Dear design office,

Our rangers look after nature reserves spread over the whole country. They need to look over ground they cannot reach on foot, without disturbing animals or being noticed by poachers. We want a small fixed-wing electric drone that the ranger flies by its live camera picture. The framework contract will cover 300 aircraft a year.

It must fly for 33 minutes at cruise and make headway against a 40 km/h wind. On some flights it also carries a recording camera of 120 g. With that camera it may weigh no more than 1.75 kg. Our chargers are for 14.8 V packs. Nothing may stand in the live camera's forward view, and the large surfaces should be in dull earth colours or dark.

There are no airstrips. One ranger should be able to launch it by hand and land it on grass or heath. It travels in the back of a patrol car: taken apart, no piece may be longer than 750 mm or wider than 400 mm, and one simple tool should be enough for the job. Without its battery it may stand in that car at 60 °C.

The motor must not be able to start until the ranger has deliberately armed the aircraft, even if the flight electronics misbehave.

We buy by open tender, on price and on upkeep over several years. We expect a middle-priced aircraft, neither a toy nor a survey instrument. Parts that break in ordinary use must be replaceable singly, and bought-in items should follow common patterns, so that we are not tied to one supplier.

Kind regards,
Equipment purchasing, National Reserves Service

---

**What a throw can launch**

I plan for 1,330 g at take-off, or 1,450 g with the recording camera. A one-metre span packs easily into the car. It gives two panels of 349 mm beside a 294 mm centre, with a chord of about 210 mm at the root and 90 mm at the tip. The area is 2 × 0.349 × 0.15 + 0.294 × 0.21 = 0.17 m².

At a lift coefficient of 1.1 the stall comes at √(2 × 13.0 / (1.225 × 0.17 × 1.1)) = 10.7 m/s. An arm gives 8 to 9 m/s, so the throw needs some wind and the motor's help. A wing that flew at 8 m/s in still air would need 0.30 m², even if it weighed no more. At the same mean chord its panels would be about 0.8 m long, too long for the car. Broader panels would fit, but the extra area costs drag at cruise, where I need both endurance and headway. I keep the small wing and add a tow hook for a 75 N bungee.

**Keeping the propeller out of the picture**

A propeller in the nose would turn in front of the lens, so the motor sits at the trailing edge and pushes. A tailless wing would be simpler, but its ailerons stand only about 100 mm behind the balance point, while an elevator on booms stands 392 mm behind it. A single central boom would run into the propeller disc. Two booms, 278 mm apart inside, clear the 178 mm propeller by about 50 mm on each side.

The tail is 278 × 112 mm. With a mean aerodynamic chord of 177 mm its volume ratio is 0.031 × 0.323 / (0.17 × 0.177) = 0.33. The wing's quarter-chord line runs forward towards the tip, which helps the root to stall first.

**Foam where it lands, carbon where it bends**

Body and wings are moulded bead foam, which is light and gives way in a belly landing. A keel with a 1 mm ASA skid takes the ground together with the booms' lower edges, which reach down to the same level. A finger pocket on each side of the keel gives the thrower a grip.

In a 5 g turn with the camera aboard, each panel lifts about 22 N, centred 150 mm from its root. At the body's rib that is 3.5 N·m. The front joiner, an 8 × 6 mm carbon tube with a section modulus of 34 mm³, sees about 100 MPa, which is modest for carbon. A 6 mm tube 82 mm behind it takes the twist. Further out, four glass-fibre rods and an ironed-on polyester film stiffen each panel.

Boom and fin are one piece of 5 mm fluted polypropylene, because every gram at the tail needs more in the nose. Taking 14 N on the tail in a 30 m/s dive, each boom bends with 7 N × 134 mm at its 41 mm waist. Its two 0.35 mm skins see about 5 MPa. Solid polypropylene bushes welded into the boom carry the joiners and the clamp screws, which would crush the flutes.

**Thirty-three minutes from a 14.8 V pack**

At 60 km/h, with an assumed lift-to-drag ratio of 6 and a drive efficiency of 45 %, cruise takes 14.2 / 6 × 16.7 / 0.45 = 88 W. Electronics bring that to about 100 W. Thirty-three minutes use 55 Wh, and a 4.5 Ah pack holds 67 Wh.

The 1,300 rpm/V motor drives a 7 × 6 inch propeller directly. It makes 0.0073 N·m per ampere, so its lasting 0.15 N·m takes about 20 A and its peak of 0.29 N·m takes 40 A. Cruise needs about 6 A. A 50 A speed controller covers the peak, and two ball bearings in the motor carry the shaft.

The bracket is bent from 2 mm aluminium with a gusset on each side. It is screwed through a plate and a plywood support into tapped strips. Two plywood bearers tie that support to the rear joiner's sleeve, so that a propeller strike does not peel it off the foam.

**Moving the surfaces**

Each surface has a micro servo of 0.15 N·m lasting and 0.45 N·m stalled. About 78 to 80° of arm gives 40° of surface, so the servo's lasting torque becomes on average about 0.29 N·m at the hinge. At 30 m/s (551 Pa) and a hinge coefficient of 0.3, an aileron needs 551 × 0.0106 × 0.029 × 0.3 = 0.05 N·m, plus 0.03 to bend its film hinge. The elevator needs about 0.05 in all.

The ailerons are cedar, 4.8 mm thick just behind the bevel at the hinge. The elevator is a separate piece of fluted sheet on welded film, since the sheet's own skin is too stiff to serve as the hinge.

**Tooling only where foam needs it**

At 300 aircraft a year, moulds pay for the body and wings, where one shot forms every bay and slot. Pockets open up or down, and slides form the holes in the root faces. The rest needs no mould beyond a simple form for one hatch:
- Hatches and facings are laser-cut from 1 mm ASA; the front hatch is then draped hot over a form.
- Body ribs, hatch frames, horns and nose parts are printed in PETG, each with a flat face for the bed.
- Booms and tail are routed from sheet, with inside corners of 1.6 mm radius for the cutter.

Bought items follow common patterns: a 30.5 mm board square, a 19 mm camera, a 19 mm motor bolt circle, M3 screws and an XT60 battery plug.

**Wiring that comes apart**

The battery feeds the speed controller through a power board in 12 and 14 AWG leads. A separate 4 A rail feeds the servos, which take 3 × 1.2 = 3.6 A if all stall. The electronics have a 2 A rail of their own.

Throttle pulses reach the speed controller only through a gate opened by the arming button's latch. The latch starts shut whenever the battery is plugged in. Wing servo leads part at plugs in the side bays. The elevator's lead lies in a slit flute of the right boom, away from the propeller.

**Building and servicing it**

Stiffeners, trays and the motor mount go into the body first, then sleeves and ribs on a jig, then the hatch frames. The tail is built on the bench and slides on with the booms. The wings follow, then the side and rear hatches, and the propeller is fitted with no battery aboard.

To remove a wing, the ranger undoes four hatch screws and one retaining screw with the same hex key, and parts the servo plug. The joiners then slide out. The speed controller unplugs and lifts out through the rear hatch.

**Verdict against the brief**

- **33 minutes:** narrowly missed on paper with the camera aboard, and to be tested. The sum leaves 12 Wh, about a sixth of the pack, for launch, climb and landing, which is a thin reserve. At the usual 80 % discharge the pack gives only 53 Wh, under the 55 needed, so a larger one must go in; the mass limit leaves 0.3 kg for it.
- **40 km/h wind:** 60 km/h cruise leaves 20 km/h of headway; to be tested.
- **120 g camera, 1.75 kg:** met at 1.45 kg. The camera sits on the front hatch, ahead of the balance point. I estimate a stability margin of 7 % of the chord without it and 11 % with it.
- **14.8 V packs:** met.
- **Clear view:** met; the lens stands 7 mm ahead of the nose cap.
- **Colours:** met on the large surfaces, which are olive, khaki, sand and black. Some small parts stand out, among them white servo arms, a red motor cap, two orange hatch screws, green antenna ties and a pale grey propeller. How well the aircraft can be heard from the ground is to be tested.
- **Hand launch:** partly missed. It should work into wind; still air or the recording camera calls for the bungee. The motor must start only 0.2 s after the throw, 1.5 m from the hand, which is to be tested. Before release, either the Service accepts the bungee for those flights, or wing and tail must both grow, the wing to more than 2 × 14.2 / (1.225 × 1.1 × 8²) = 0.33 m² since it will weigh more too, and endurance and headway, which would suffer, must be worked out again. The model still has the small wing and tail.
- **Landing on grass or heath:** partly missed. The propeller reaches 38 mm below the skid. The controller brakes it before touchdown and the ground must push it level, so some propellers will break. A folding propeller, or a keel and boom feet that reach below the disc, must be drawn before release.
- **Car and one tool:** met, with a hex key. The body with its tail is 647 × 306 mm and a wing is 393 mm long. The price is ten screws each time.
- **60 °C:** ASA should stand it. PETG softens from about 70 °C and stays loaded at the clamp screws, so its creep and the film's adhesive are to be tested; if the ribs creep, they must be printed in ASA.
- **Arming:** to be tested. The gate is there to block the throttle whatever the flight controller sends. The button sits about 80 mm ahead of the propeller, though, and once it is pressed only the flight controller holds the motor back; the button must move well forward.
- **Single replacement:** met for propeller, motor, most electronics, wings, booms and tail. Ribs, hatch frames and skid are glued to the body. So are the video transmitter, receiver and satellite module, and the wing servos are glued into their trays. Before release, the three modules must go on hook-and-loop pads like the speed controller's, tray and cover alone must hold the servos, and the skid, which landings wear, must sit on tape that peels off. The model still has them glued.
- **Common patterns:** met for motor, camera, flight controller and connectors. The power board and the button board are our own.
- **Price and upkeep:** not costed. The unit price at 300 a year, moulds included, and the yearly spares must be worked out before the tender.

design.py (build123d, millimetres) builds the pieces and their assembly, and ends with product, the parts list, where each made piece names the folder of its shop programs. Its other words: bodies: what moves as one, the first standing still; joins: how the copies of a body hold; joints: a tree, each at 0 in the pose drawn; loops: pins that close a linkage; cables: drawn only; order: each copy with the way it comes from, and how far; show: about six seconds of the product at work; yearly: how many are made in a year; spec: the ratings, loads, sizes and flows of such a product; drives: what moves each axis; tools: tool points with their payload; balances: it walks, flies, swims or balances. Part 1 of 4:

FILE: design.py
"""Twin-boom FPV pusher with a forward-swept foam wing. X runs to the right wing, Y to the nose, Z up."""
from bisect import bisect
from functools import cache
from itertools import accumulate
from math import atan2, cos, degrees, hypot, pi, radians, sin, sqrt, tan

from build123d import *


# ---------------------------------------------------------------- stations across the span
SPAN = 1000
CHORD_Z = 43  # the chord plane, where the foam moulds part
BODY_X = 137
BODY_RIB_T, BOOM_T, WING_RIB_T, TIP_T = 2, 5, 3, 4
BOOM_X = BODY_X + BODY_RIB_T  # a boom's inner face
ROOT_X = BOOM_X + BOOM_T + WING_RIB_T
TIP_X = SPAN / 2 - TIP_T

# ---------------------------------------------------------------- body: EPP foam
NOSE_Y, TAIL_Y = 180, -200
FORMERS, FAIRING_PASSES = 48, 24
EASING = ((-210, 0), (-45, 0), (3, 0.3), (90, 0.3), (140, 0), (190, 0))  # y, how far each pass draws a former toward its neighbours
HALF_WIDTH = ((-210, 176), (-60, 172), (-25, 166), (-8, 153), (0, BODY_X), (4, 119), (12, 99), (27, 80), (50, 67.5), (80, 59.5), (115, 54), (148, 48), (184, 40.5), (225, 0))  # y, half width
POD_X = 62  # half the pod's width, where the centre wing takes over
POD = (  # y, top, belly, fullness above
    (-200, 45.5, 34, 5), (-165, 49.5, 27.5, 5), (-131, 54.5, 19, 5), (-65, 64.5, 10, 4.6), (0, 74.5, 9, 3.9), (50, 77.5, 9, 3.4),
    (80, 77, 9, 3.1), (115, 74, 9.5, 3.1), (148, 69, 10, 3.3), (166, 64, 11.5, 3.5), (184, 56.5, 17, 3.8))
BELLY_X, BELLY_FULLNESS = 85, 3
CENTRE_WING = ((0, 19.5, 9), (70, 19.5, 9), (98, 18, 8.5), (BODY_X, 16, 7), (180, 14, 6))  # x, crest above and below the chord plane
FAIRING = ((-210, 1), (25, 1), (110, 0.3), (190, 0.2))  # y, how much of the centre wing runs into the nose
TRAILING_EDGE = ((BODY_X, -191), (112, -184), (95, -181), (76, -180), (62, -184), (48, -194))
STRAKES, STRAKE_FROM, STRAKE_TOP, STRAKE_CREST, STRAKE_FOOT = (57, 100), -128, 50.5, 4, 22
BODY_SEAM = ((44, 14), (80, 25))  # where the nose meets the centre wing; moulded as a line
FLANK_PAD, FLANK_PAD_H = ((45, 150), (49.5, 147), (55.5, 116), (51, 115)), 18  # a raised flat on each side of the nose
HOLLOW, HOLLOW_X, CORE_TAPER = ((-139, -119), (41, 49)), 50, 0.75  # y and z of the core that lightens the centre wing
BATTERY_STOP = 163  # the bay's front wall; its foam stands aft of the catch's seat, so that the pack meets nothing hard
BAY = ((27.5, BATTERY_STOP), (29, 85), (41, 45), (41, -124))
WELL = ((26.5, BATTERY_STOP), (27, 85), (32, 45), (32, -1))  # the bay's deeper part
NECK_W, DECK_W = 20, 42  # it runs on between the finger pockets to the avionics deck
BAY_FLOOR, ESC_FLOOR, SHELF_Z, SIDE_FLOOR = 19, 24, 29, 41.5  # each leaves 5 of foam under it
OUTLET_AT, OUTLET_W, OUTLET_L = (-92, -93), 24, 6  # the air that cools the video transmitter leaves here
DUCT_W, NOTCH_Z = 20, 36  # cooling air and motor wires
# It is thrown by the keel, into the wind and 15 degrees up; the motor starts 0.2 s after it has left the hand, 1.5 m away.
# With the recording camera, or in still air, a bungee of 75 N launches it; from the hook to the centre of mass the line rises 11 degrees
SKID_L, SKID_W, SKID_Y, SKID_T, KEEL_DRAFT, KEEL_RAMP = 80, 30, -32, 1, 2, 1.5
FINGER_X, FINGER_Y, FINGER_ROOF = 46, (-33, -6), 24  # a pocket on each side of the keel; the fingers push on its front wall
HOOK_Y, HOOK_Z, HOOK_PAD_L, HOOK_PAD_W, HOOK_PAD_T, HOOK_T, HOOK_THROAT, HOOK_DROP = 151, 12.6, 46, 20, 1.6, 5, 6, 9
STIFFENER_D, STIFFENER_L, STIFFENER_X, STIFFENER_Y, STIFFENER_Z = 3, 180, 6, 20, 15.8
LEAD_Y, LEAD_Z, LEAD_D, TUNNEL = -58, 48, 10, ((-70, -50), (SIDE_FLOOR, 50.5))  # the way of the servo leads, and y and z of its wider part between the bays
TONGUE_Y, TONGUE_Z, TONGUE_W, TONGUE_T, TONGUE_PLAY, LEDGE_T, RETAINER_X = -90, 47, 10, 2, 0.8, 5, 115  # wing retainer
TONGUE_ROOT_L, TONGUE_ROOT_W = 25, 14  # its wider end, behind the wing's rib
CLAMPS_Y, CLAMP_BOSS_D, CLAMP_BOSS_L = (-13, -128), 7.5, 4  # beside each joiner a screw clamps the boom to the body's rib
POCKET_PLAY = 0.5
RIB_WINDOWS = ((-43, 47.5, 14, 13), (-73, 47.5, 13, 12), (-150, 44.5, 22, 6))  # y, z, length, height

# ---------------------------------------------------------------- wings
TIP_LEAD = 10  # the leading edge sweeps forward by this much
ROOT_CREST, TIP_CREST = (16, 7), (5.8, 3.6)  # above and below the chord plane
EDGE = 2.5  # half the thickness at the hinge
HINGE_Y, HINGE_Z, SWEEP, HINGE_GAP = -189, CHORD_Z + EDGE, 23, 1.5
JOINERS = ((-28, 46, 8, 9, 130), (-110, 45, 6, 7, 60))  # y, z, tube, sleeve, depth in the wing
JOINER_BORES, JOINER_PLAY = (6, 5), (0.1, 0.2)
# The sleeves run through the ribs, and are glued on a jig of two pins; the glue takes up what the foam's holes stray
SLEEVE_GAP = 0.35
JOINER_END_PLAY = 0.5  # the sleeves end on foam, which gives if a joiner is long
GLUE_GAP = 0.2
RODS = (((148, -31), (478, 0), 1, 2), ((148, -165), (466, -33), 1, 2), ((148, -72), (474, -12), -1, 2), ((150, -127), (488, -17), 1, 1.5))  # from, to, face, diameter
WING_ROOF = 4
WING_POCKETS = (  # x, front edge and rear edge, each inboard and outboard; the film closes them underneath
    ((213, 277), (-38, -38), (-56, -45)), ((283, 347), (-23, -17), (-43, -32)), ((353, 417), (-16, -10), (-30, -19)),
    ((178, 207), (-81, -81), (-101, -101)), ((213, 277), (-64, -53), (-102, -82)), ((283, 347), (-52, -40), (-79, -59)), ((353, 417), (-39, -27), (-57, -37)),
    ((153, 207), (-131, -119), (-158, -136)), ((213, 277), (-111, -90), (-133, -107)), ((283, 347), (-88, -68), (-104, -78)))
TIP_INSERT_L, TIP_INSERT_W, TIP_INSERT_T, TIP_SCREW_Y, TIP_SCREW_Z, TIP_SCREW_PITCH = 28, 18, 4.4, -14, CHORD_Z - 1.5, 23
TIP_PLATE = ((13, 42), (4, 58), (-10, 68), (-70, 84), (-74, 69), (-97, 52), (-62, 32), (6, 33))  # y, z
AILERON = ((4, -HINGE_GAP / 2), (4, -22), (359, -37.5), (376, -HINGE_GAP / 2))  # along and behind the hinge
AILERON_T, AILERON_WEDGE, AILERON_BEVEL, BEVEL_H = 5, 4.4, 30, 4.2
# The hinge is a strip of the wing's film ironed to each face; the two meet in the gap. Full throw takes 0.03 N m, and strains them 1.3 %.
FILM_T, UPPER_LAP, LOWER_LAP, WING_LAP = 0.05, 14, 6, 14
HORN_U, HORN_V, HORN_REACH, HORN_H = 57, -11, 31, 27
HORN_BASE_L, HORN_BASE_W, HORN_BASE_T, HORN_T, HORN_ROOT_T, HORN_PITCH, HORN_SEAT = 24, 18, 1.8, 2.5, 5, 17, 3.2
BACKING_W, BACKING_T, BOSS_D, BOSS_HOLE = 8, 1.6, 4.8, 4.9
SQUEEZE = 0.2  # bosses and bushes are so much shorter than the sheet that their screws clamp
# Each rod meets its horn at 40 degrees or more over the whole throw; an arm that is driven right round cannot pull it straight.
THROW, WING_SERVO_TRAVEL, TAIL_SERVO_TRAVEL = 20, (-38, 39.5), (-37.5, 42.5)  # the arms' travel gives that throw each way; standard pulses turn them 45 degrees each way

# ---------------------------------------------------------------- servos and linkages
SERVO_L, SERVO_W, SERVO_UP, SERVO_DOWN, SERVO_AXIS = 22.8, 12.2, 6.8, 15.9, 6.1  # the 23 x 12 micro servo case
SERVO_EARS, SERVO_EAR_T, SERVO_PITCH, SERVO_COLLAR, SPLINE_D = 32.3, 2.5, 27.8, 10.8, 4.8
SERVO_OFFSET = SERVO_L / 2 - SERVO_AXIS
ARM_R, ARM_T, ARM_FACE, ARM_LEAN = 15, 2, 15, 17  # at neutral the arms lean forward by one tooth of their splines
ARM_AHEAD, ARM_UP = ARM_R * sin(radians(ARM_LEAN)), ARM_R * cos(radians(ARM_LEAN))
SERVO_LEAD_DOWN, LEAD_ROOM = 13.5, 6  # the lead leaves the end wall next to the output, and turns in so much room
SERVO_X, SERVO_Z = 183, 51.3  # under the ears; on the output's axis
TRAY_FROM, TRAY_TO, TRAY_W, TRAY_FLOOR, TRAY_SCREW_X, TRAY_SCREW_PITCH = -24.5, 24, 26, 1.2, -20.5, 17
TRAY_NOSE_R, TROUGH_H, COVER_T, COVER_TO, COVER_HOLE = 9, 2, 1, 8, (-14, -8.5)
LINK_RELIEF, RELIEF_R = ((12, 27), (-17, 14)), 6  # x and y of a step in the skin under the arm's link, level with the trough's rim; the link dips into it at full up aileron
BALL_D, BALL_STAND, LINK_L, LINK_DEPTH, HEAVY_LINK_L, PUSHROD_THREAD = 4.8, 4, 18, 8, 22, 16
PUSHROD_D, WIRE_D, WIRE_HOLE, WIRE_BEND, WIRE_LEG, WIRE_THREAD, WIRE_ADJUST = 2.5, 2, 2.05, 3, 10, 4, 13

# ---------------------------------------------------------------- booms and tail: fluted polypropylene
SKIN = 0.35
BOOM_FLUTE, STAB_FLUTE = 5, 5.5
ROUTER_R = 1.6  # inside corners keep the cutter's radius
BOOM = ((4, 40), (3, 48), (-4, 56), (-16, 61), (-30, 63), (-260, 63), (-183, 143), (-243, 149), (-432, 44), (-430, 12), (-312, 22), (-216, 22), (-230, 0), (-170, 0), (-25, 30), (-2, 33))  # y, z
SKID_HOLE, SKID_HOLE_D = (-217, 12), 3
STAB_Z, STAB_T, STAB_LEAD, ELEVATOR_Y, ELEVATOR_END = 31, 4, -322, -403, -434
TAB_X, TAB_END, TAB_CORNER = 153, -398, 16
ELEVATOR_X = BOOM_X - 2
# This skin is too stiff for a hinge, so the elevator hangs on a strip of film heat-welded to each face, which take 0.012 N m at full throw
ELEVATOR_GAP, TAPE_W, TAPE_T, TAPE_X = 2, 25, 0.1, 134
DOUBLER = ((-318, STAB_Z + STAB_T), (-318, 50), (-388, 50), (-400, 40), (-400, STAB_Z + STAB_T))  # y, z
BOOM_BUSH_WALL, WELD_GAP = 2.5, 0.1  # solid bushes, welded to both skins, take the joiners and the clamp screws
SLIT_W = 1  # the elevator's lead is pressed into its flute through a slit
TAIL_SERVO_X, TAIL_SERVO_Y = 17.5, -346
TAIL_HORN_Y, TAIL_HORN_REACH, TAIL_HORN_H = -419, 33, 25
TAIL_MOUNT_H, TAIL_MOUNT_WALL, TAIL_MOUNT_SCREW_X, TAIL_MOUNT_PITCH, TAIL_LEAD_Y = 5.6, 1, 6.5, 35, 7
BRACKET_Y, BRACKET_L, BRACKET_BOLT_X, BRACKET_SCREW_X, BRACKET_PITCH, BRACKET_SCREW_Z = -360, 42, 112, 125, 30, 25

# ---------------------------------------------------------------- hatches
HATCH_T, HATCH_W = 1, 90
FRONT_HATCH = ((45, -19), (45, 22), (43, 46), (34.5, 82), (33, 120), (31, 157))
HATCH_NOTCH_Y, HEAD_HOLE, RING_R, RING_HOLE = -1, 6.6, 6, 1.2  # its forked end laps over the rear hatch, round the heads of the two orange screws
CROWN_Y, CROWN_Z, CROWN_R = 52, 75.5, 570  # the front hatch's underside
HATCH_RIB_X, HATCH_RIB_Y, HATCH_RIB_H = 26, (20, 146), 5  # they stiffen the front hatch and centre it in the bay
REAR_L, REAR_SLOPE, REAR_DROP, REAR_HOLE_Y = 131, 7.5, 1.05, -108
REAR_SCREWS, REAR_KNOBS, FRONT_KNOB_Y, KNOB_HOLE = (34.5, -6), (34, -123), 8, 3.8
SIDE_X, SIDE_Y, SIDE_Z, SIDE_W, SIDE_L, SIDE_SLOPE, SIDE_FALL = 99, -71.5, 58.8, 58, 65, 3.3, 2
SIDE_SCREWS, SIDE_KNOB_Y = (47, 54), -22
RAIL, PAD_T, PAD_D = 3, 5, 9  # hatch frames
BRIDGE_L, BRIDGE_W, BRIDGE_T, BRIDGE_WEB, BRIDGE_LEG, BRIDGE_WALL = 88, 12, 2, 10, 24, 1.6
CATCH_L, CATCH_W, CATCH_T, CATCH_SLOPE, CATCH_SCREWS = 22.5, 62, 2, 21.5, (25.5, 17)
DIPOLE_AT, DIPOLE_YAW, DIPOLE_L, DIPOLE_D, DIPOLE_HUB, TIE_PITCH = (0, -17), 22, 162, 8, 16, 10
SADDLE_H = 10  # the front hatch slides out under the dipole's arm
DIPOLE_HOLE = 3.5  # through saddle and hatch; it passes the U.FL plug on the dipole's lead
BUTTON_Y, BUTTON_W, BUTTON_T, BUTTON_LEAD_Y = -122, 19, 1.6, 7.2
BUTTON_WINDOW = ((-7.5, 7.5), (-4.5, 8.5))  # x and y of the opening under the board, for its parts and leads

# ---------------------------------------------------------------- nose
BULKHEAD_T, CAP_WALL, CAP_TIP, CAP_VENT = 2, 1.6, 206, (-27, 195)
CAP_INLET = ((38, 181), (38, 184), (18, 189.5))  # half of the air inlet, between cap and bulkhead
CAP_REAR = ((17, 57.5), (36, 54.5), (42, 46), (42, 25), (32, 15))  # x, z
CAP_FRONT = ((17, 51), (40, 47.5), (42, 45), (42, 28), (38, 23))
CAP_SCREW_X, CAP_SCREW_RISE, CAP_POST = 28, 6.5, 198.6  # one post above the camera's screws and one below
CAMERA_W, CAMERA_Y, CAMERA_Z, LENS_D, LENS_TIP, CAMERA_WAY = 19, 193, 37, 15, 213, 10  # 19 mm micro camera, held by two M2 side screws
CAMERA_LEAD = (26.5, BATTERY_STOP + 2.5)  # where its lead turns to pass the battery
CHEEK_L, CHEEK_T, CHEEK_X, CHEEK_LOW, CHEEK_TOE = 30, HATCH_T, 40, 21, 9

# ---------------------------------------------------------------- propeller drive
MOTOR_Y, MOTOR_Z, MOTOR_D, MOTOR_PCD, PROP_SEAT = -162, 51, 35, 19, 38.5  # four M3 on a 19 circle, and an M5 propeller shaft
PROP_HUB, PROP_POSE = 9, -6
BLADE = ((4, 9, 3, 25), (14, 11, 3, 42), (24, 16, 2.8, 43), (36, 21, 2.4, 34), (50, 23, 2.1, 26), (64, 22.5, 1.8, 21), (76, 20, 1.5, 18), (84, 17, 1.2, 16), (89, 11, 1, 15))  # radius, chord, thickness, angle; a pitch of 6 inches
PLATE_W, PLATE_FRONT, PLATE_REAR, PLATE_T, PLATE_SLOPE, SUPPORT_T = 60, 21, -32, 2, 10, 4
NOTCH_W, NOTCH_FRONT = 39, 5
PLATE_SCREW_X, PLATE_BOLT_Y, FOOT_SCREWS_Y, ANTENNA_AT = 26, 9.5, (-10, -20), (-13, 14.5)
STRIP_W, STRIP_T = 7, 3  # the tapped strips under the motor support
BEARER_T, BEARER_Z, BEARER_EYE, TENONS = 3, 32, 7.3, ((PLATE_REAR, -25), (-6, 2))  # two bearers tie the motor support to the rear sleeve
BEARER_X = NOTCH_W / 2 + BEARER_T  # a bearer's outer face
BRACKET_T, BRACKET_BEND, GUSSET_X, GUSSET_TOP, GUSSET_KNEE, FOOT_Y, LOBE_R = 2, 2, 18.4, 16, 9, (-5.5, -25), 14
PHASE_D, PHASE_RISE, PHASE_Y, PHASE_PITCH, SUPPLY_D = 3, 18.5, -101, 6, 3.5  # the motor's 16 AWG wires and the speed controller's 14 AWG leads
BULLET_D, CUP_D, CUP_L, SOCKET_L, PLUG_L = 4.8, 4.35, 2, 10, 4  # 3.5 mm bullet connectors: sleeve, solder cup, and each half without the pin
SMA_D, SMA_FLATS, SMA_THREAD = 6.35, 8, 10  # SMA bulkhead socket, 1/4-36

# ---------------------------------------------------------------- inside
PLY = 3
# The neutral point lies at y = -40. With the battery against its stop the aircraft balances at y = -27, and at y = -21 with a recording camera.
BATTERY_L, BATTERY_W, BATTERY_H = 110, 48, 38
BATTERY_Y = BATTERY_STOP - 0.5 - BATTERY_L / 2
BATTERY_TRAY_L, BATTERY_TRAY_Y = 122, 100
STRAPS_Y, STRAP_W, STRAP_T, GRIP_T = (79, 127), 16, 1.5, 1
XT60_AT, XT60_PITCH, XT60_L, MAIN_LEAD_D, LEAD_LOOP = (-17, 8, -7.3), 7.2, 16, 4.4, 35.5  # its mouth, from the battery hatch's knob; 12 AWG leads
FLANGE_L, FLANGE_H, FLANGE_T, FLANGE_PITCH = 27, 12, 2, 20.4  # the flange of the XT60 panel socket
STACK_Y, STACK_PITCH, LOW_POST, HIGH_POST, HIGH_STUD, BOARD_T = -61, 30.5, 10, 12, 6, 1.6  # the 30.5 x 30.5 M3 pattern of flight controllers
POWER_W, POWER_L, CONTROLLER_W = 68, 44, 37
POWER_PADS = {"BAT+": (-26, 17.3), "ESC+": (-30, -17.3), "ESC-": (-22.8, -17.3), "BAT-": (-4, 17.3)}
HEADERS_AT, HEADER_PITCH, HEADER_H = ((27.5, 2), (27.5, 9), (27.5, 16)), 2.5, 7  # JST XH, for the right aileron, the elevator and the left aileron
PLUG_Y, PLUG_PAD_T = (LEAD_Y, LEAD_Y + 10.5), 1.5  # the connectors of aileron and elevator lie on hook-and-loop pads in the side bays
ESC_Y, ESC_W, ESC_L, ESC_H = -95, 36, 22, 6  # the speed controller lifts out between the power board and the rear sleeve
LINK_AT = (28, -11)  # the socket of the ribbon to the flight controller

# ---------------------------------------------------------------- holes
M3_CLEAR, M2_CLEAR, INSERT_HOLE, TAPPING_CLEAR, TAPPING_PILOT = 3.4, 2.2, 4, 2.5, 1.8
WASHER_T, KNOB_WASHER_T = 0.5, 0.8  # the battery hatch's knob squeezes a rubber washer of 1, which keeps it from turning
BUSH_D, BUSH_HOLE, BUSH_FLANGE, SPACER_D = 3.6, 3.7, 0.8, 6  # shouldered bushes and spacers keep screws from crushing the flutes

UP, DOWN = (Align.CENTER, Align.CENTER, Align.MIN), (Align.CENTER, Align.CENTER, Align.MAX)
SIDES = (1, -1)


def crown(y):
    """Height of the front hatch's underside."""
    return CROWN_Z - CROWN_R + sqrt(CROWN_R**2 - (y - CROWN_Y) ** 2)


REAR_DECK = Pos(0, 0, crown(0) - REAR_DROP) * Rot(REAR_SLOPE, 0, 0)
SIDE_DECK = {s: Pos(s * SIDE_X, SIDE_Y, SIDE_Z) * Rot(SIDE_SLOPE, s * SIDE_FALL, 0) for s in SIDES}
CATCH_DECK = Pos(0, FRONT_HATCH[-1][1], crown(FRONT_HATCH[-1][1])) * Rot(-CATCH_SLOPE, 0, 0)
MOTOR_DECK = Pos(0, MOTOR_Y, MOTOR_Z) * Rot(PLATE_SLOPE, 0, 0)
MOTOR = Pos(0, MOTOR_Y, MOTOR_Z) * Rot(90, 0, 0)
HINGE = {s: Pos(s * ROOT_X, HINGE_Y, HINGE_Z) * Rot(0, 0, s * SWEEP) for s in SIDES}
CHEEK = {s: Location(Plane((s * CHEEK_X, NOSE_Y, 0), (s * sin(radians(CHEEK_TOE)), -cos(radians(CHEEK_TOE)), 0), (-cos(radians(CHEEK_TOE)), -s * sin(radians(CHEEK_TOE)), 0))) for s in SIDES}
DIPOLE = Pos(*DIPOLE_AT) * Rot(0, 0, DIPOLE_YAW)
TRAY_BOTTOM = -SERVO_W / 2 - TRAY_FLOOR
TRAY_TOP = SERVO_W / 2
TAIL_SERVO_Z = STAB_Z + SERVO_W / 2 + 0.1
TAIL_CASE_Y = TAIL_SERVO_Y - SERVO_OFFSET
TAIL_HORN_X = TAIL_SERVO_X - ARM_FACE + ARM_T / 2
DECK_Z = BAY_FLOOR + PLY
CLAMPS = [(y, joiner[1]) for y, joiner in zip(CLAMPS_Y, JOINERS)]
STRIP_Y = (FOOT_SCREWS_Y[1] - STRIP_W / 2, PLATE_BOLT_Y + STRIP_W / 2)
POWER_Z = DECK_Z + LOW_POST
CONTROLLER_Z = POWER_Z + BOARD_T + HIGH_POST


# ================================================================ curves and sketches
def curve(rows, at, column=1):
    """The value at `at` of a fair curve through a table, which never overshoots its rows."""
    xs, ys = [r[0] for r in rows], [r[column] for r in rows]
    rates = [(b - a) / (v - u) for a, b, u, v in zip(ys, ys[1:], xs, xs[1:])]
    slopes = [rates[0], *(2 * p * q / (p + q) if p * q > 0 else 0 for p, q in zip(rates, rates[1:])), rates[-1]]
    k = min(max(bisect(xs, at) - 1, 0), len(xs) - 2)
    h = xs[k + 1] - xs[k]
    t = (at - xs[k]) / h
    return (1 + 2 * t) * (1 - t) ** 2 * ys[k] + t * (1 - t) ** 2 * h * slopes[k] + t * t * (3 - 2 * t) * ys[k + 1] + t * t * (t - 1) * h * slopes[k + 1]


def aerofoil(s, crest):
    """Height of the section over the chord plane, at the share s of its chord."""
    s = min(max(s, 0), 1)
    return sqrt(s) * (EDGE + (crest - 0.52 * EDGE) * (1 - s) ** 1.35 / 0.34)


def both(half):
    """A symmetric outline from its right half."""
    return [*half, *((-x, y) for x, y in reversed(half))]


def outline(points, radius=0, inside=0):
    """A polygon, with its outer corners rounded by radius and its inner ones by inside."""
    points = list(points)
    if sum(a[0] * b[1] - a[1] * b[0] for a, b in zip(points, points[1:] + points[:1])) < 0:
        points.reverse()
    with BuildSketch() as sketch:
        Polygon(*points, align=None)
        for a, b, c in zip(points[-1:] + points, points, points[1:] + points[:1]):
            turn = (b[0] - a[0]) * (c[1] - b[1]) - (b[1] - a[1]) * (c[0] - b[0])
            r = radius if turn > 0 else inside
            if r and abs(turn) > 1e-6:
                fillet(sketch.vertices().sort_by_distance((*b, 0))[0], r)
    return sketch.sketch


def grid(dx, dy):
    return [(sx * dx / 2, sy * dy / 2) for sx in SIDES for sy in SIDES]


def pair(x, y):
    return [(s * x, y) for s in SIDES]


def block(x, y, z, mode=Mode.ADD):
    """A box between two values on each axis."""
    with Locations((sum(x) / 2, sum(y) / 2, sum(z) / 2)):
        Box(abs(x[1] - x[0]), abs(y[1] - y[0]), abs(z[1] - z[0]), mode=mode)


def rod(a, b, d):
    return Solid.make_cylinder(d / 2, (Vector(b) - Vector(a)).length, Plane(a, z_dir=Vector(b) - Vector(a)))


def spot(place, x=0, y=0, z=0):
    return tuple((place * Pos(x, y, z)).position)


def recess(sketch, deck, depth):
    """The room above a sloping floor that lies depth under a deck, with upright walls."""
    return Solid.extrude((deck * Pos(0, 0, -depth) * sketch).face(), (0, 0, 40))


# ================================================================ body
def leading_edge(x):
    """Where the body's outline is x wide to each side."""
    low, high = HALF_WIDTH[0][0], HALF_WIDTH[-1][0]
    for _ in range(40):
        middle = (low + high) / 2
        low, high = (middle, high) if curve(HALF_WIDTH, middle) > x else (low, middle)
    return low


def body_rise(x, y, face):
    """Height of the upper (1) or lower (-1) skin from the chord plane: the pod, blended into the centre wing."""
    lead = leading_edge(x)
    wing = aerofoil((lead - y) / max(lead - TAIL_Y, 120), curve(CENTRE_WING, x, 1 if face > 0 else 2)) * curve(FAIRING, y)
    width = curve(HALF_WIDTH, y)
    flare = min(max(width - POD_X, 0) / 90, 1)
    half, n, soft = (min(POD_X + 8 * flare, width), curve(POD, y, 3), 0.3) if face > 0 else (min(POD_X + (BELLY_X - POD_X) * flare, width), BELLY_FULLNESS, 1.7)
    pod = abs(curve(POD, y, 1 if face > 0 else 2) - CHORD_Z) * max(1 - (x / half) ** n, 0) ** (1 / n + soft * flare)
    return (wing**5 + pod**5) ** (1 / 5)


def stations():
    """Where the formers stand: evenly along the body, and closer where it flares into the wings."""
    ys = [NOSE_Y + 4 - k / 2 for k in range(2 * (NOSE_Y + 4 - TAIL_Y) + 1)]
    run = list(accumulate((hypot(b - a, 0.6 * (curve(HALF_WIDTH, b) - curve(HALF_WIDTH, a))) for a, b in zip(ys, ys[1:])), initial=0))
    return [curve(list(zip(run, ys)), run[-1] * k / (FORMERS - 1)) for k in range(FORMERS)]


def buttocks(y, count=15):
    """Where across the body a former is measured: closer over the pod than out in the wing."""
    width = curve(HALF_WIDTH, y)
    pod = (POD_X**-6 + width**-6) ** (-1 / 6)
    outward = [max(k / count - 0.4, 0) / 0.6 for k in range(count)]
    return [pod * sin(pi * k / count / 2) + (width - pod) * t * t * (3 - 2 * t) for k, t in enumerate(outward)]


def faired(ys, face):
    """The table of heights, eased from former to former where the pod runs into the wing."""
    table = [[body_rise(x, y, face) for x in buttocks(y)] for y in ys]
    for _ in range(FAIRING_PASSES):
        table[1:-1] = [[b + curve(EASING, y) * (a - 2 * b + c) for a, b, c in zip(*rows)] for y, *rows in zip(ys[1:], table, table[1:], table[2:])]
    return table


def formers():
    """The body's sections."""
    ys = stations()
    for y, above, below in zip(ys, faired(ys, 1), faired(ys, -1)):
        xs = buttocks(y)
        half = [*zip(xs, (-z for z in below)), (curve(HALF_WIDTH, y), 0), *zip(xs[::-1], above[::-1])]
        way = Vector(xs[1], 0, 0)
        yield Face(Wire([Edge.make_spline([Vector(s * x, y, CHORD_Z + z) for x, z in half], [way * s, way * -s], parameters=list(range(len(half))), scale=False) for s in SIDES]))


def front_hatch_outline(grow=0, along=lambda y: y):
    """along: where a station lies on the sheet, if that is unrolled."""
    with BuildSketch() as sketch:
        with BuildLine():
            side = [(x + grow, along(y)) for x, y in FRONT_HATCH]
            Polyline(side[-1], (-side[-1][0], side[-1][1]))
            Polyline(side[0], (0, along(HATCH_NOTCH_Y)), (-side[0][0], side[0][1]))
            for s in SIDES:
                FilletPolyline([(s * x, y) for x, y in side], radius=80)
        make_face()
    return sketch.sketch


def front_hatch_sketch(along=lambda y: y):
    with BuildSketch() as sketch:
        add(front_hatch_outline(along=along))
        with Locations((0, along(FRONT_KNOB_Y))):
            Circle(KNOB_HOLE / 2, mode=Mode.SUBTRACT)
        x, y, _ = spot(REAR_DECK, *REAR_SCREWS, HATCH_T + 1)
        with Locations(*pair(x, along(y))):
            Circle(HEAD_HOLE / 2, mode=Mode.SUBTRACT)
            with PolarLocations(RING_R, 6):
                Circle(RING_HOLE / 2, mode=Mode.SUBTRACT)
    return sketch.sketch


def crown_slab(low, high):
    """What lies between two heights over the front hatch's seat."""
    with BuildPart() as slab:
        with BuildSketch(Plane.YZ):
            with BuildLine():
                ends = (-25, CROWN_Y, 170)
                arcs = [[(y + h * (y - CROWN_Y) / CROWN_R, crown(y) + h * (crown(y) - CROWN_Z + CROWN_R) / CROWN_R) for y in ends] for h in (low, high)]
                for arc in arcs:
                    ThreePointArc(*arc)
                for k in (0, 2):
                    Line(arcs[0][k], arcs[1][k])
            make_face()
        extrude(amount=HATCH_W, both=True)
    return slab.part


def rectangle(x, y, radius):
    return outline(((x[0], y[0]), (x[1], y[0]), (x[1], y[1]), (x[0], y[1])), radius)


def blade(y, z, x, radius=0, taper=0):
    """A flat core from x[0] to its tip at x[1]. With no radius it keeps a level floor, on which a core of the upper half may end."""
    tip = rectangle((y[0] + taper, y[1] - taper), (z[0] + (taper if radius else 0), z[1] - taper), radius)
    with BuildPart() as core:
        loft([Plane.YZ.offset(x[0]) * rectangle(y, z, radius), Plane.YZ.offset(x[1]) * tip], ruled=True)
    return core.part


def body_slide(s):
    """The cores that one side's slide carries: joiner tunnels, lead tunnel, hollow, the retainer's window and the front clamp's pocket."""
    out, (clamp_y, clamp_z) = s * (BODY_X + 60), CLAMPS[0]
    window = (TONGUE_Y - TONGUE_W / 2 - 2, TONGUE_Y + TONGUE_W / 2 + 2), (SIDE_FLOOR, TONGUE_Z + TONGUE_T + 2)
    return [*(rod((s * 30, y, z), (out, y, z), sleeve + SLEEVE_GAP) for y, z, _, sleeve, _ in JOINERS),
            rod((s * (BODY_X - CLAMP_BOSS_L - 2), clamp_y, clamp_z), (out, clamp_y, clamp_z), CLAMP_BOSS_D + 2 * GLUE_GAP),
            blade(*TUNNEL, (out, s * 30), taper=CORE_TAPER), blade(*window, (out, s * (RETAINER_X + 3))),
            blade(*HOLLOW, (s * BODY_X, s * HOLLOW_X), 3, CORE_TAPER), blade(*HOLLOW, (out, s * BODY_X), 3)]


def body_plan():
    """What the root faces, the nose face, the trailing edge and the motor's notch leave of the loft."""
    with BuildSketch() as sketch:
        add(outline(both(((BODY_X, NOSE_Y), *TRAILING_EDGE)), inside=15))
        add(rectangle((-BEARER_X - GLUE_GAP, BEARER_X + GLUE_GAP), (TAIL_Y - 9, MOTOR_Y + NOTCH_FRONT + 2), 2), mode=Mode.SUBTRACT)
    return sketch.sketch


@cache
def body_skin():
    """The body's outer shape, with the keel and the seats of the front hatch, the cheek plates and the tow hook."""
    with BuildPart() as body:
        skin = loft(list(formers()))
        for s in SIDES:
            (x0, y0), (x1, y1) = BODY_SEAM
            seam = extrude(Pos(0, 0, CHORD_Z + 2) * outline(((s * x0, y0 - 0.5), (s * x1, y1 - 0.5), (s * x1, y1 + 0.5), (s * x0, y0 + 0.5))), amount=40, mode=Mode.PRIVATE)
            add(seam - Pos(0, 0, -0.6) * skin, mode=Mode.SUBTRACT)
            for x in STRAKES:
                ends = ((STRAKE_FROM, STRAKE_FOOT / 4, CHORD_Z + body_rise(x, STRAKE_FROM, 1) - 1), (TAIL_Y + 3, STRAKE_FOOT / 2, STRAKE_TOP - 1.5))
                loft([Face(Wire.make_polygon([(s * x + u, y, z) for u, z in ((-w, CHORD_Z + 1), (w, CHORD_Z + 1), (STRAKE_CREST / 2, top), (-STRAKE_CREST / 2, top))])) for y, w, top in ends], ruled=True)
            land = outline(((-3, CHEEK_LOW + 0.2), (CHEEK_L - 6, CHEEK_LOW + 3.5), (CHEEK_L - 0.5, 32), (CHEEK_L - 0.5, CHORD_Z - 2), (-3, CHORD_Z - 2)))
            extrude(CHEEK[s] * Pos(0, 0, -0.5 * s) * land, amount=15 * s)  # the cheek plate's land
            extrude(Pos(0, 0, CHORD_Z) * outline([(s * x, y) for x, y in FLANK_PAD]), amount=FLANK_PAD_H / 2, both=True)
        extrude(body_plan(), amount=100, mode=Mode.INTERSECT)
        for s in SIDES:  # finger pockets
            extrude(rectangle((s * (SKID_W / 2 - 5), s * FINGER_X), FINGER_Y, 5), amount=FINGER_ROOF, mode=Mode.SUBTRACT)
        loft([Pos(0, SKID_Y, SKID_T + h) * skid_sketch(h * tan(radians(KEEL_DRAFT)), h * KEEL_RAMP) for h in (0, FINGER_ROOF)], ruled=True)  # keel
        extrude(Pos(0, HOOK_Y) * hook_pad(GLUE_GAP), amount=HOOK_Z, mode=Mode.SUBTRACT)
        x, y = OUTLET_AT
        extrude(rectangle((x - OUTLET_W / 2, x + OUTLET_W / 2), (y - OUTLET_L / 2, y + OUTLET_L / 2), 2), amount=SIDE_FLOOR, mode=Mode.SUBTRACT)
        seat = Solid.extrude((Pos(0, 0, 56) * front_hatch_outline(0.3)).face(), (0, 0, 40))
        add(seat)
        add(seat & crown_slab(0, 40), mode=Mode.SUBTRACT)
        for s in SIDES:
            add(cheek_room(s), mode=Mode.SUBTRACT)
    return body.part


@cache
def body_pockets():
    """The bays and recesses, which all open upward."""
    p, top = POCKET_PLAY, 90
    with BuildPart() as pockets:
        add(recess(rectangle((-HATCH_W / 2 - p, HATCH_W / 2 + p), (-REAR_L - 1, 0.6), 1), REAR_DECK, RAIL))
        add(recess(rectangle((-BRIDGE_L / 2 - p, BRIDGE_L / 2 + p), (-FRONT_KNOB_Y - 1, BRIDGE_W / 2 + p), 1), front_knob(), BRIDGE_T))
        add(recess(rectangle((-CATCH_W / 2 - p, CATCH_W / 2 + p), (1.8, CATCH_L + 9), 1), CATCH_DECK, PAD_T))
        add(recess(rectangle((-PLATE_W / 2 - GLUE_GAP, PLATE_W / 2 + GLUE_GAP), (PLATE_REAR - 9, PLATE_FRONT + GLUE_GAP), 1), MOTOR_DECK, PLATE_T + SUPPORT_T))
        pads = [spot(REAR_DECK, x, y, -PAD_T - 1.5) for x, y in pair(*REAR_SCREWS) + pair(*REAR_KNOBS)]
        for s in SIDES:
            block((s * (NOTCH_W / 2 - GLUE_GAP), s * (BEARER_X + GLUE_GAP)), (MOTOR_Y + NOTCH_FRONT - 1, BAY[-1][1] + 1), (BEARER_Z, top))
            strip = rectangle((s * (BEARER_X - 1), s * (PLATE_W / 2 + GLUE_GAP)), (STRIP_Y[0] - 1.5, STRIP_Y[1] + p), 1)
            add(recess(strip, MOTOR_DECK, PLATE_T + SUPPORT_T + STRIP_T + 1 + p))
            add(recess(rectangle((-SIDE_W / 2 - p, SIDE_W / 2 + p), (-SIDE_L / 2 - p, SIDE_L / 2 + p), 3), SIDE_DECK[s], RAIL))
            extrude(Pos(s * SIDE_X, SIDE_Y, SIDE_FLOOR) * rectangle((-SIDE_W / 2 + RAIL, SIDE_W / 2 - RAIL), (-SIDE_L / 2 + RAIL, SIDE_L / 2 - RAIL), 6), amount=40)
            pads += [spot(SIDE_DECK[s], x, y, -PAD_T - 0.8) for x, y in grid(*SIDE_SCREWS)]
        with Locations(*pads):
            Cylinder(PAD_D / 2 + 0.8, 30, align=UP)
        # battery and equipment bay, with wells for the battery, the avionics deck and the speed controller
        extrude(Pos(0, 0, SHELF_Z) * outline(both(BAY), 3, 20), amount=top - SHELF_Z)
        extrude(Pos(0, 0, BAY_FLOOR) * outline(both(WELL), 3.5, 20), amount=SHELF_Z - BAY_FLOOR + 1)
        extrude(Pos(0, 0, BAY_FLOOR) * rectangle((-NECK_W / 2, NECK_W / 2), (STACK_Y, WELL[-1][1] + 1), 0), amount=SHELF_Z - BAY_FLOOR + 1)
        deck = (-DECK_W / 2 - 1.5, DECK_W / 2 + 1.5)
        extrude(Pos(0, STACK_Y, BAY_FLOOR) * rectangle(deck, deck, 5), amount=SHELF_Z - BAY_FLOOR + 1)
        extrude(Pos(0, 0, ESC_FLOOR) * rectangle(deck, (BAY[-1][1], STACK_Y), 3), amount=SHELF_Z - ESC_FLOOR + 1)
        for y in STRAPS_Y:  # the channels curve up at their ends, so that the old strap can draw a new one through
            extrude(Plane.XZ.offset(-y) * rectangle((-BATTERY_W / 2 - 4, BATTERY_W / 2 + 4), (BAY_FLOOR - STRAP_T - 0.7, SHELF_Z + 6), 5), amount=STRAP_W / 2 + 1, both=True)
        with Locations(*[(x, y, STIFFENER_Z - STIFFENER_D / 2) for x, y in pair(STIFFENER_X, STIFFENER_Y)]):
            Box(STIFFENER_D + GLUE_GAP, STIFFENER_L + 2, 2 * STIFFENER_D, align=UP)
        with Locations(*[(x, STACK_Y + y, BAY_FLOOR - 2) for x, y in grid(STACK_PITCH, STACK_PITCH)]):
            Cylinder(3.4, 5, align=UP)
        # camera lead, air duct and the room under the motor plate
        block((-CAMERA_WAY / 2, CAMERA_WAY / 2), (BATTERY_STOP - 1, NOSE_Y + 1), (CAMERA_Z - 5, top))
        block((0, BAY[0][0]), (BATTERY_STOP - 4, CAMERA_LEAD[1] + 2), (CAMERA_Z - 5, top))
        block((-DUCT_W / 2, DUCT_W / 2), (MOTOR_Y + PLATE_FRONT - 1, BAY[-1][1] + 1), (SHELF_Z, top))
        block((-NOTCH_W / 2, NOTCH_W / 2), (MOTOR_Y, MOTOR_Y + PLATE_FRONT), (NOTCH_Z, top))
    return pockets.part


def cheek_room(s):
    along, out = Vector(s * sin(radians(CHEEK_TOE)), -cos(radians(CHEEK_TOE)), 0), Vector(s * cos(radians(CHEEK_TOE)), sin(radians(CHEEK_TOE)), 0)
    start = Vector(s * CHEEK_X, NOSE_Y, 0)
    return Solid.extrude(Face(Wire.make_polygon([start + along * u + out * v for u, v in ((-3, 0), (CHEEK_L + 1, 0), (CHEEK_L + 1, 9), (-3, 9))])), (0, 0, CHORD_Z - 1.5))


@cache
def make_body():
    with BuildPart() as body:
        add(body_skin())
        add(body_pockets(), mode=Mode.SUBTRACT)
        for s in SIDES:
            for core in body_slide(s):
                add(core, mode=Mode.SUBTRACT)
    return body.part


def rib_outline(lead, trail, grow):
    """The root section between two stations, as a sketch in y and z."""
    shares = [(1 - cos(pi * k / 24)) for k in range(13)]
    points = [(lead + grow - s * (lead + grow - trail), CHORD_Z + face * aerofoil(s, crest + grow)) for face, crest, run in ((1, ROOT_CREST[0], shares[::-1]), (-1, ROOT_CREST[1], shares[1:])) for s in run]
    with BuildSketch() as sketch:
        with BuildLine():
            for k in range(1, len(points) - 2, 2):
                ThreePointArc(*points[k:k + 3])
            Polyline(points[-2], points[-1], points[0], points[1])
        make_face()
    return sketch.sketch


def rib_sketch(lead, trail):
    """A root rib with the holes that all four have. It lies flat: x is the aircraft's y, y its z."""
    with BuildSketch() as sketch:
        add(rib_outline(lead, trail, 0.8))
        for y, z, _, sleeve, _ in JOINERS:
            with Locations((y, z)):
                Circle((sleeve + GLUE_GAP) / 2, mode=Mode.SUBTRACT)
        with Locations((LEAD_Y, LEAD_Z)):
            Circle(LEAD_D / 2, mode=Mode.SUBTRACT)
        for y, z, length, height in RIB_WINDOWS:
            with Locations((y, z)):
                SlotOverall(length, height, mode=Mode.SUBTRACT)
    return sketch.sketch


def tongue_slot(play):
    return Pos(TONGUE_Y, TONGUE_Z + TONGUE_T / 2) * rectangle((-TONGUE_W / 2 - play, TONGUE_W / 2 + play), (-TONGUE_T / 2 - play, TONGUE_T / 2 + play), 0)


@cache
def make_left_body_rib():
    reach, low = BOOM_X - RETAINER_X, TONGUE_Z - LEDGE_T
    with BuildPart() as rib:
        extrude(rib_sketch(1, TRAILING_EDGE[0][1] - 1), amount=BODY_RIB_T)
        ledge = outline(((low, 0), (TONGUE_Z - TONGUE_PLAY, 0), (TONGUE_Z - TONGUE_PLAY, BODY_RIB_T), (TONGUE_Z, reach - 6), (TONGUE_Z, reach + 5), (low, reach + 5)))
        extrude(Plane.YZ.offset(TONGUE_Y) * ledge, amount=TONGUE_W / 2 + 1, both=True)  # the wing's tongue rides up its ramp, and is screwed to it
        extrude(tongue_slot(TONGUE_PLAY), amount=BODY_RIB_T, mode=Mode.SUBTRACT)
        add(rod((TONGUE_Y, TONGUE_Z + 1, reach), (TONGUE_Y, low - 1, reach), INSERT_HOLE), mode=Mode.SUBTRACT)
        with Locations(*[(*at, BODY_RIB_T) for at in CLAMPS]):  # the clamp screws draw their inserts against the rib
            Cylinder(CLAMP_BOSS_D / 2, CLAMP_BOSS_L, align=UP)
            Cylinder(INSERT_HOLE / 2, CLAMP_BOSS_L, align=UP, mode=Mode.SUBTRACT)
            Hole(M3_CLEAR / 2)
    return rib.part


def make_right_body_rib():
    return mirror(make_left_body_rib(), Plane.YZ)


def wing_rib_sketch():
    with BuildSketch() as sketch:
        add(rib_sketch(0, HINGE_Y + 0.5))
        add(tongue_slot(GLUE_GAP / 2), mode=Mode.SUBTRACT)
        with Locations(*CLAMPS):
            Circle(4.25, mode=Mode.SUBTRACT)  # for the heads of the boom's clamp screws
    return sketch.sketch


def make_wing_rib():
    with BuildPart() as rib:
        extrude(wing_rib_sketch(), amount=WING_RIB_T)
    return rib.part


def tongue_sketch():
    """Its shoulders lie behind the wing's rib, on y = 0, and it reaches along y into the side bay."""
    reach, neck, root = ROOT_X - RETAINER_X, TONGUE_W / 2, TONGUE_ROOT_W / 2
    with BuildSketch() as sketch:
        add(outline(both(((root, -TONGUE_ROOT_L), (root, 0), (neck, 0), (neck, reach + 2), (neck - 2, reach + 5))), 0.5))
        with Locations((0, reach)):
            SlotCenterToCenter(1.6, M3_CLEAR + 0.2, rotation=90, mode=Mode.SUBTRACT)  # the wing is pushed home before its screw is tightened
        with Locations((0, -9), (0, -18.5)):
            Circle(3.5, mode=Mode.SUBTRACT)  # the glue keys into these
    return sketch.sketch


def make_wing_tongue():
    with BuildPart() as tongue:
        extrude(tongue_sketch(), amount=TONGUE_T)
    return tongue.part


def skid_sketch(wider=0, longer=0):
    return rectangle((-SKID_W / 2 - wider, SKID_W / 2 + wider), (-SKID_L / 2 - longer, SKID_L / 2 + longer), 8 + wider)


def hook_pad(grow=0):
    return rectangle((-HOOK_PAD_W / 2 - grow, HOOK_PAD_W / 2 + grow), (-HOOK_PAD_L / 2 - grow, HOOK_PAD_L / 2 + grow), 4 + grow)


def make_tow_hook():
    """It opens aft, so that the bungee's ring drops off, and its sloping front rides over the ground."""
    with BuildPart() as hook:
        extrude(hook_pad(), amount=-HOOK_PAD_T)
        low, throat = -HOOK_DROP, -HOOK_PAD_T - 4
        side = outline(((HOOK_PAD_L / 2 - 1, -1), (HOOK_THROAT + 5, low), (HOOK_THROAT - 10, low), (HOOK_THROAT - 10, throat - 0.8), (HOOK_THROAT, throat), (HOOK_THROAT, -1)), inside=1.5)
        extrude(Plane.YZ * side, amount=HOOK_T / 2, both=True)
    return hook.part


def make_belly_skid():
    with BuildPart() as skid:
        extrude(skid_sketch(), amount=SKID_T)
    return skid.part


# ================================================================ hatches and their frames
def make_front_hatch():
    with BuildPart() as hatch:
        extrude(Pos(0, 0, 50) * front_hatch_sketch(), amount=40)
        add(crown_slab(0, HATCH_T), mode=Mode.INTERSECT)
    return hatch.part


def hatch_rib_sketch():
    (a, b), middle = HATCH_RIB_Y, sum(HATCH_RIB_Y) / 2
    with BuildSketch() as sketch:
        with BuildLine():
            upper, lower = [(y, crown(y)) for y in (a, middle, b)], [(y, crown(y) - HATCH_RIB_H) for y in (a + 4, middle, b - 10)]
            ThreePointArc(*upper)
            ThreePointArc(*lower)
            for k in (0, 2):
                Line(upper[k], lower[k])
        make_face()
    return sketch.sketch


def make_hatch_rib():
    with BuildPart() as rib:
        extrude(hatch_rib_sketch(), amount=HATCH_T, dir=(0, 0, 1))
    return rib.part

def rear_hatch_sketch():
    with BuildSketch() as sketch:
        add(rectangle((-HATCH_W / 2, HATCH_W / 2), (-REAR_L, -0.3), 1.5))
        with Locations(*pair(*REAR_SCREWS), *pair(*REAR_KNOBS)):
            Circle(M3_CLEAR / 2 + 0.1, mode=Mode.SUBTRACT)
        for s in SIDES:  # vents
            add(outline([(s * x, y) for x, y in ((7.5, -53), (11.5, -51), (15.5, -63), (14, -63.5))], 0.5), mode=Mode.SUBTRACT)
        add(Pos(0, BUTTON_Y) * rectangle(*BUTTON_WINDOW, 1), mode=Mode.SUBTRACT)
        with Locations((0, REAR_HOLE_Y)):
            Circle(1.5, mode=Mode.SUBTRACT)
        with Locations(DIPOLE):
            Circle(DIPOLE_HOLE / 2, mode=Mode.SUBTRACT)
            with Locations(*grid(TIE_PITCH, DIPOLE_D + 1.6)):
                RectangleRounded(3.2, 2, 0.5, mode=Mode.SUBTRACT)
    return sketch.sketch


def make_rear_hatch():
    with BuildPart() as hatch:
        extrude(rear_hatch_sketch(), amount=HATCH_T)
    return hatch.part


def side_hatch_sketch():
    with BuildSketch() as sketch:
        RectangleRounded(SIDE_W, SIDE_L, 3)
        with Locations(*grid(*SIDE_SCREWS), (0, SIDE_KNOB_Y)):
            Circle(M3_CLEAR / 2 + 0.1, mode=Mode.SUBTRACT)
        add(outline(both(((1.8, 21.5), (2.8, 15), (6.5, 9), (5.5, 6))), 0.6, 3), mode=Mode.SUBTRACT)  # air inlet
        for s in SIDES:
            with Locations((s * 11.5, -14)):
                SlotOverall(15, 1.5, rotation=-s * 35, mode=Mode.SUBTRACT)  # air outlets
    return sketch.sketch


def make_side_hatch():
    with BuildPart() as hatch:
        extrude(side_hatch_sketch(), amount=HATCH_T)
    return hatch.part


def front_knob():
    """Where the front hatch's knob stands, square to the hatch."""
    return Pos(0, FRONT_KNOB_Y, crown(FRONT_KNOB_Y) - 0.01) * Rot(degrees((CROWN_Y - FRONT_KNOB_Y) / CROWN_R), 0, 0)


def make_knob_bridge():
    """A T beam with a leg glued to each wall of the bay. It takes the battery hatch's knob, and the aircraft's half of the XT60 is screwed to it."""
    across, wall = (-BRIDGE_W / 2, BRIDGE_W / 2), BAY[-1][0] - GLUE_GAP / 2
    x, _, z = XT60_AT
    with BuildPart() as bridge:
        extrude(rectangle((-BRIDGE_L / 2, BRIDGE_L / 2), across, 1.5), amount=-BRIDGE_T)
        block((-wall, wall), (-1, 1), (-BRIDGE_WEB, 0))
        for s in SIDES:
            block((s * (wall - BRIDGE_WALL), s * wall), across, (-BRIDGE_LEG, 0))
        block((x - FLANGE_L / 2, x + FLANGE_L / 2), (-1, across[1]), (z - 3.5, 0))
        block((x - 8, x + 8), across, (z + 4.3, -BRIDGE_LEG), Mode.SUBTRACT)  # open below, so that the socket comes out with its leads
        for side, _ in pair(FLANGE_PITCH / 2, 0):
            add(rod((x + side, across[1], z), (x + side, -1, z), TAPPING_PILOT), mode=Mode.SUBTRACT)
        Cylinder(PAD_D / 2, BRIDGE_WEB, align=DOWN)
        Hole(INSERT_HOLE / 2)
    return bridge.part


def make_dipole_saddle():
    with BuildPart() as saddle:
        Box(DIPOLE_HUB, DIPOLE_D, SADDLE_H + 2, align=UP)
        add(rod((-DIPOLE_HUB, 0, SADDLE_H + DIPOLE_D / 2), (DIPOLE_HUB, 0, SADDLE_H + DIPOLE_D / 2), DIPOLE_D), mode=Mode.SUBTRACT)
        Hole(DIPOLE_HOLE / 2)
    return saddle.part


def make_rear_frame():
    with BuildPart() as frame:
        with BuildSketch():
            add(rectangle((-HATCH_W / 2, HATCH_W / 2), (-REAR_L, -0.3), 1.5))
            add(outline(both(((29, -3.3), (29, -11), (HATCH_W / 2 - 3.5, -11), (HATCH_W / 2 - 3.5, -118), (28, -118), (28, -127))), 1.5, 1.5), mode=Mode.SUBTRACT)
        extrude(amount=-RAIL)
        with Locations(*pair(*REAR_SCREWS), *pair(*REAR_KNOBS)):
            Cylinder(PAD_D / 2, PAD_T + 0.6, align=DOWN)
            Hole(INSERT_HOLE / 2)
    return frame.part


def make_side_frame():
    with BuildPart() as frame:
        with BuildSketch():
            RectangleRounded(SIDE_W, SIDE_L, 3)
            x, y, corner = SIDE_W / 2 - RAIL, SIDE_L / 2 - RAIL, 11.5
            add(outline(both(((x - corner, y), (x, y - corner), (x, corner - y), (x - corner, -y))), 2), mode=Mode.SUBTRACT)
        extrude(amount=-RAIL)
        with Locations(*grid(*SIDE_SCREWS)):
            Cylinder(PAD_D / 2, PAD_T, align=DOWN)
            Hole(INSERT_HOLE / 2)
    return frame.part


def make_catch_seat():
    with BuildPart() as seat:
        side = outline(((2.2, -PAD_T), (CATCH_L + 2.6, -PAD_T), (CATCH_L + 2.6, 1.5 - PAD_T), (CATCH_L + 1.2, 0), (0.4, 0)))
        extrude(Plane.YZ * side, amount=CATCH_W / 2, both=True)
        for half, depth in ((20, 16), (BAY[0][0], 12.5)):  # clear of the cooling air and of the battery
            block((-half, half), (-1, depth), (-PAD_T - 1, 1), Mode.SUBTRACT)
        with Locations(*pair(*CATCH_SCREWS)):
            Hole(INSERT_HOLE / 2)
    return seat.part


def make_hatch_catch():
    lip = degrees((FRONT_HATCH[-1][1] - CROWN_Y) / CROWN_R) - CATCH_SLOPE
    with BuildPart() as catch:
        extrude(rectangle((-CATCH_W / 2, CATCH_W / 2), (0.5, CATCH_L + 0.5), 1.5), amount=CATCH_T)
        with BuildPart(mode=Mode.ADD):  # a hood, whose lip holds the front hatch down
            loft([Plane.XZ.offset(-y) * outline(both(half)) for y, half in ((13, ((7, 1), (5, CATCH_T + 0.4))), (3, ((9.5, 1), (3, 8))))], ruled=True)
            under = HATCH_T + 0.15
            tip = under + 4.5 * tan(radians(lip)) + 0.2
            loft([Plane.XZ.offset(-y) * outline(both(half)) for y, half in ((3, ((9.5, 1), (3, 8))), (0.5, ((9.5, 1), (3, 8))))], ruled=True)
            loft([Plane.XZ.offset(-y) * outline(both(half)) for y, half in ((0.5, ((8.4, under), (8.4, under + 1), (3, 8))), (-4, ((8, tip), (8, tip + 1), (3, 5))))], ruled=True)
        with Locations(*pair(*CATCH_SCREWS)):
            Cylinder(M3_CLEAR / 2 + 0.1, 10, mode=Mode.SUBTRACT)
    return catch.part


# ================================================================ nose
def cap_shape(inset, back=0):
    sections = [(NOSE_Y + BULKHEAD_T - back, CAP_REAR), (CAP_TIP, CAP_FRONT)]
    with BuildPart() as shape:
        loft([Plane.XZ.offset(-y) * outline(both([(x - inset * (x > 20), z - inset * (1 if z > CAMERA_Z else -1) * (0.5 if x > 41 else 1.1)) for x, z in half])) for y, half in sections], ruled=True)
        extrude(outline(both(((45, NOSE_Y - 5), (45, CAP_TIP - 5.5 - inset), (15, CAP_TIP - 0.1 - inset)))), amount=70, mode=Mode.INTERSECT)
    return shape.part


def make_nose_cap():
    with BuildPart() as cap:
        add(cap_shape(0))
        add(cap_shape(CAP_WALL, 0.01), mode=Mode.SUBTRACT)
        for s in SIDES:
            x, z = s * CAP_SCREW_X, CAMERA_Z + s * CAP_SCREW_RISE
            add(rod((x, CAP_POST, z), (x, CAP_TIP - 3.5, z), 8))
            add(rod((x, CAP_POST + 2, z), (x, CAP_TIP, z), 5), mode=Mode.SUBTRACT)
            add(rod((x, CAP_POST - 1, z), (x, CAP_TIP, z), TAPPING_CLEAR), mode=Mode.SUBTRACT)
        add(rod((0, CAP_POST, CAMERA_Z), (0, LENS_TIP, CAMERA_Z), LENS_D + 1), mode=Mode.SUBTRACT)
        with BuildSketch(Plane.XY.offset(CAMERA_Z + 10)):
            add(outline(both(CAP_INLET)))
            with Locations(CAP_VENT):
                Circle(1)
        extrude(amount=20, mode=Mode.SUBTRACT)
    return cap.part


def make_nose_bulkhead():
    face = NOSE_Y + BULKHEAD_T
    with BuildPart() as bulkhead:
        extrude(Plane.XZ.offset(-face) * outline(both(CAP_REAR)), amount=BULKHEAD_T)
        for s in SIDES:
            x, z = s * CAP_SCREW_X, CAMERA_Z + s * CAP_SCREW_RISE
            add(rod((x, face, z), (x, CAP_POST, z), 6))
            add(rod((x, CAP_POST - 10, z), (x, CAP_POST, z), TAPPING_PILOT), mode=Mode.SUBTRACT)
        lug = outline(((face - 1, CAMERA_Z - 7), (face - 1, CAMERA_Z + 7), (CAMERA_Y + 4, CAMERA_Z + 4), (CAMERA_Y + 4, CAMERA_Z - 4)))
        for s in SIDES:
            extrude(Plane.YZ.offset(s * CAMERA_W / 2) * lug, amount=2 * s)
        add(rod((-15, CAMERA_Y, CAMERA_Z), (15, CAMERA_Y, CAMERA_Z), M2_CLEAR + 0.2), mode=Mode.SUBTRACT)
        with BuildSketch(Plane.XZ.offset(-face)):
            add(rectangle((-CAMERA_WAY / 2, CAMERA_WAY / 2), (CAMERA_Z - 5, CAMERA_Z + 14), 2))  # camera lead and cooling air
            for s in SIDES:
                with Locations((s * 26, CAMERA_Z - s * 6)):
                    RectangleRounded(20, 13, 4)
        extrude(amount=BULKHEAD_T, mode=Mode.SUBTRACT)
    return bulkhead.part


def cheek_sketch():
    with BuildSketch() as sketch:
        add(outline(((0.3, CHEEK_LOW), (CHEEK_L - 6, CHEEK_LOW + 3), (CHEEK_L, 32), (CHEEK_L, CHORD_Z - 2), (0.3, CHORD_Z - 2)), 1.5))
        with Locations((CHEEK_L / 2 + 2, CHORD_Z - 8)):
            SlotOverall(14, 2, mode=Mode.SUBTRACT)
        with Locations((5, CHORD_Z - 8)):
            Circle(1.5, mode=Mode.SUBTRACT)
    return sketch.sketch


def make_cheek_plate():
    with BuildPart() as cheek:
        extrude(cheek_sketch(), amount=CHEEK_T)
    return cheek.part


# ================================================================ wings
def wing_station(x):
    """Leading edge, hinge edge and the crests above and below, at x."""
    t = (x - ROOT_X) / (TIP_X - ROOT_X)
    trail = HINGE_Y + (x - ROOT_X) * tan(radians(SWEEP)) + HINGE_GAP / 2 / cos(radians(SWEEP))
    return TIP_LEAD * t, trail, *(a + (b - a) * t for a, b in zip(ROOT_CREST, TIP_CREST))


def wing_skin(x, y, face):
    lead, trail, above, below = wing_station(x)
    return CHORD_Z + face * aerofoil((lead - y) / (lead - trail), above if face > 0 else below)


def wing_profile(x, grow=0):
    """The section's curve, from the hinge edge over the top and back underneath."""
    lead, trail, above, below = wing_station(x)
    shares = [(1 - cos(pi * k / 28)) for k in range(15)]
    points = [Vector(x, lead - s * (lead - trail), CHORD_Z + face * aerofoil(s, crest)) for face, crest, run in ((1, above, shares[::-1]), (-1, below, shares[1:])) for s in run]
    outward = [Vector(0, -1, 1), *(Vector(1, 0, 0).cross(after - before).normalized() for before, after in zip(points, points[2:])), Vector(0, -1, -1)]
    return Edge.make_spline([p + n * grow for p, n in zip(points, outward)], parameters=list(range(len(points))))


def wing_section(x, grow):
    profile = wing_profile(x, grow)
    return Face(Wire([profile, Edge.make_line(profile @ 1, profile @ 0)]))


def wing_loft(grow=0):
    with BuildPart() as wing:
        loft([wing_section(ROOT_X, grow), wing_section(TIP_X, grow)], ruled=True)
    return wing.part


def rod_ends(a, b, face, d, sunk=0.5):
    """A straight line that lies so many diameters under the wing's skin."""
    return [Vector(x, y, wing_skin(x, y, face) - face * (sunk * d + 0.1)) for x, y in (a, b)]


def groove(a, b, face, d):
    start, end = rod_ends(a, b, face, d, 1)
    along = (end - start).normalized()
    across = along.cross(Vector(0, 0, 1)).normalized() * ((d + GLUE_GAP) / 2)
    return Solid.extrude(Face(Wire.make_polygon([start - along * 1.5 - across, end + along - across, end + along + across, start - along * 1.5 + across])), (0, 0, 8 * face))


def tray_outline(grow=0):
    with BuildSketch() as sketch:
        across = (-TRAY_W / 2 - grow, TRAY_W / 2 + grow)
        add(rectangle((TRAY_FROM - grow, COVER_TO + 5), across, 2.5 + grow))
        add(rectangle((0, TRAY_TO + grow), across, TRAY_NOSE_R + grow))
        add(rectangle((-1.5 - grow, SERVO_EAR_T + 1.5 + grow), (-SERVO_EARS / 2 - 1.5 - grow, SERVO_EARS / 2 + 1.5 + grow), 1 + grow))
    return sketch.sketch


def link_relief():
    return Pos(SERVO_X, LEAD_Y, SERVO_Z + TROUGH_H) * rectangle(*LINK_RELIEF, RELIEF_R)
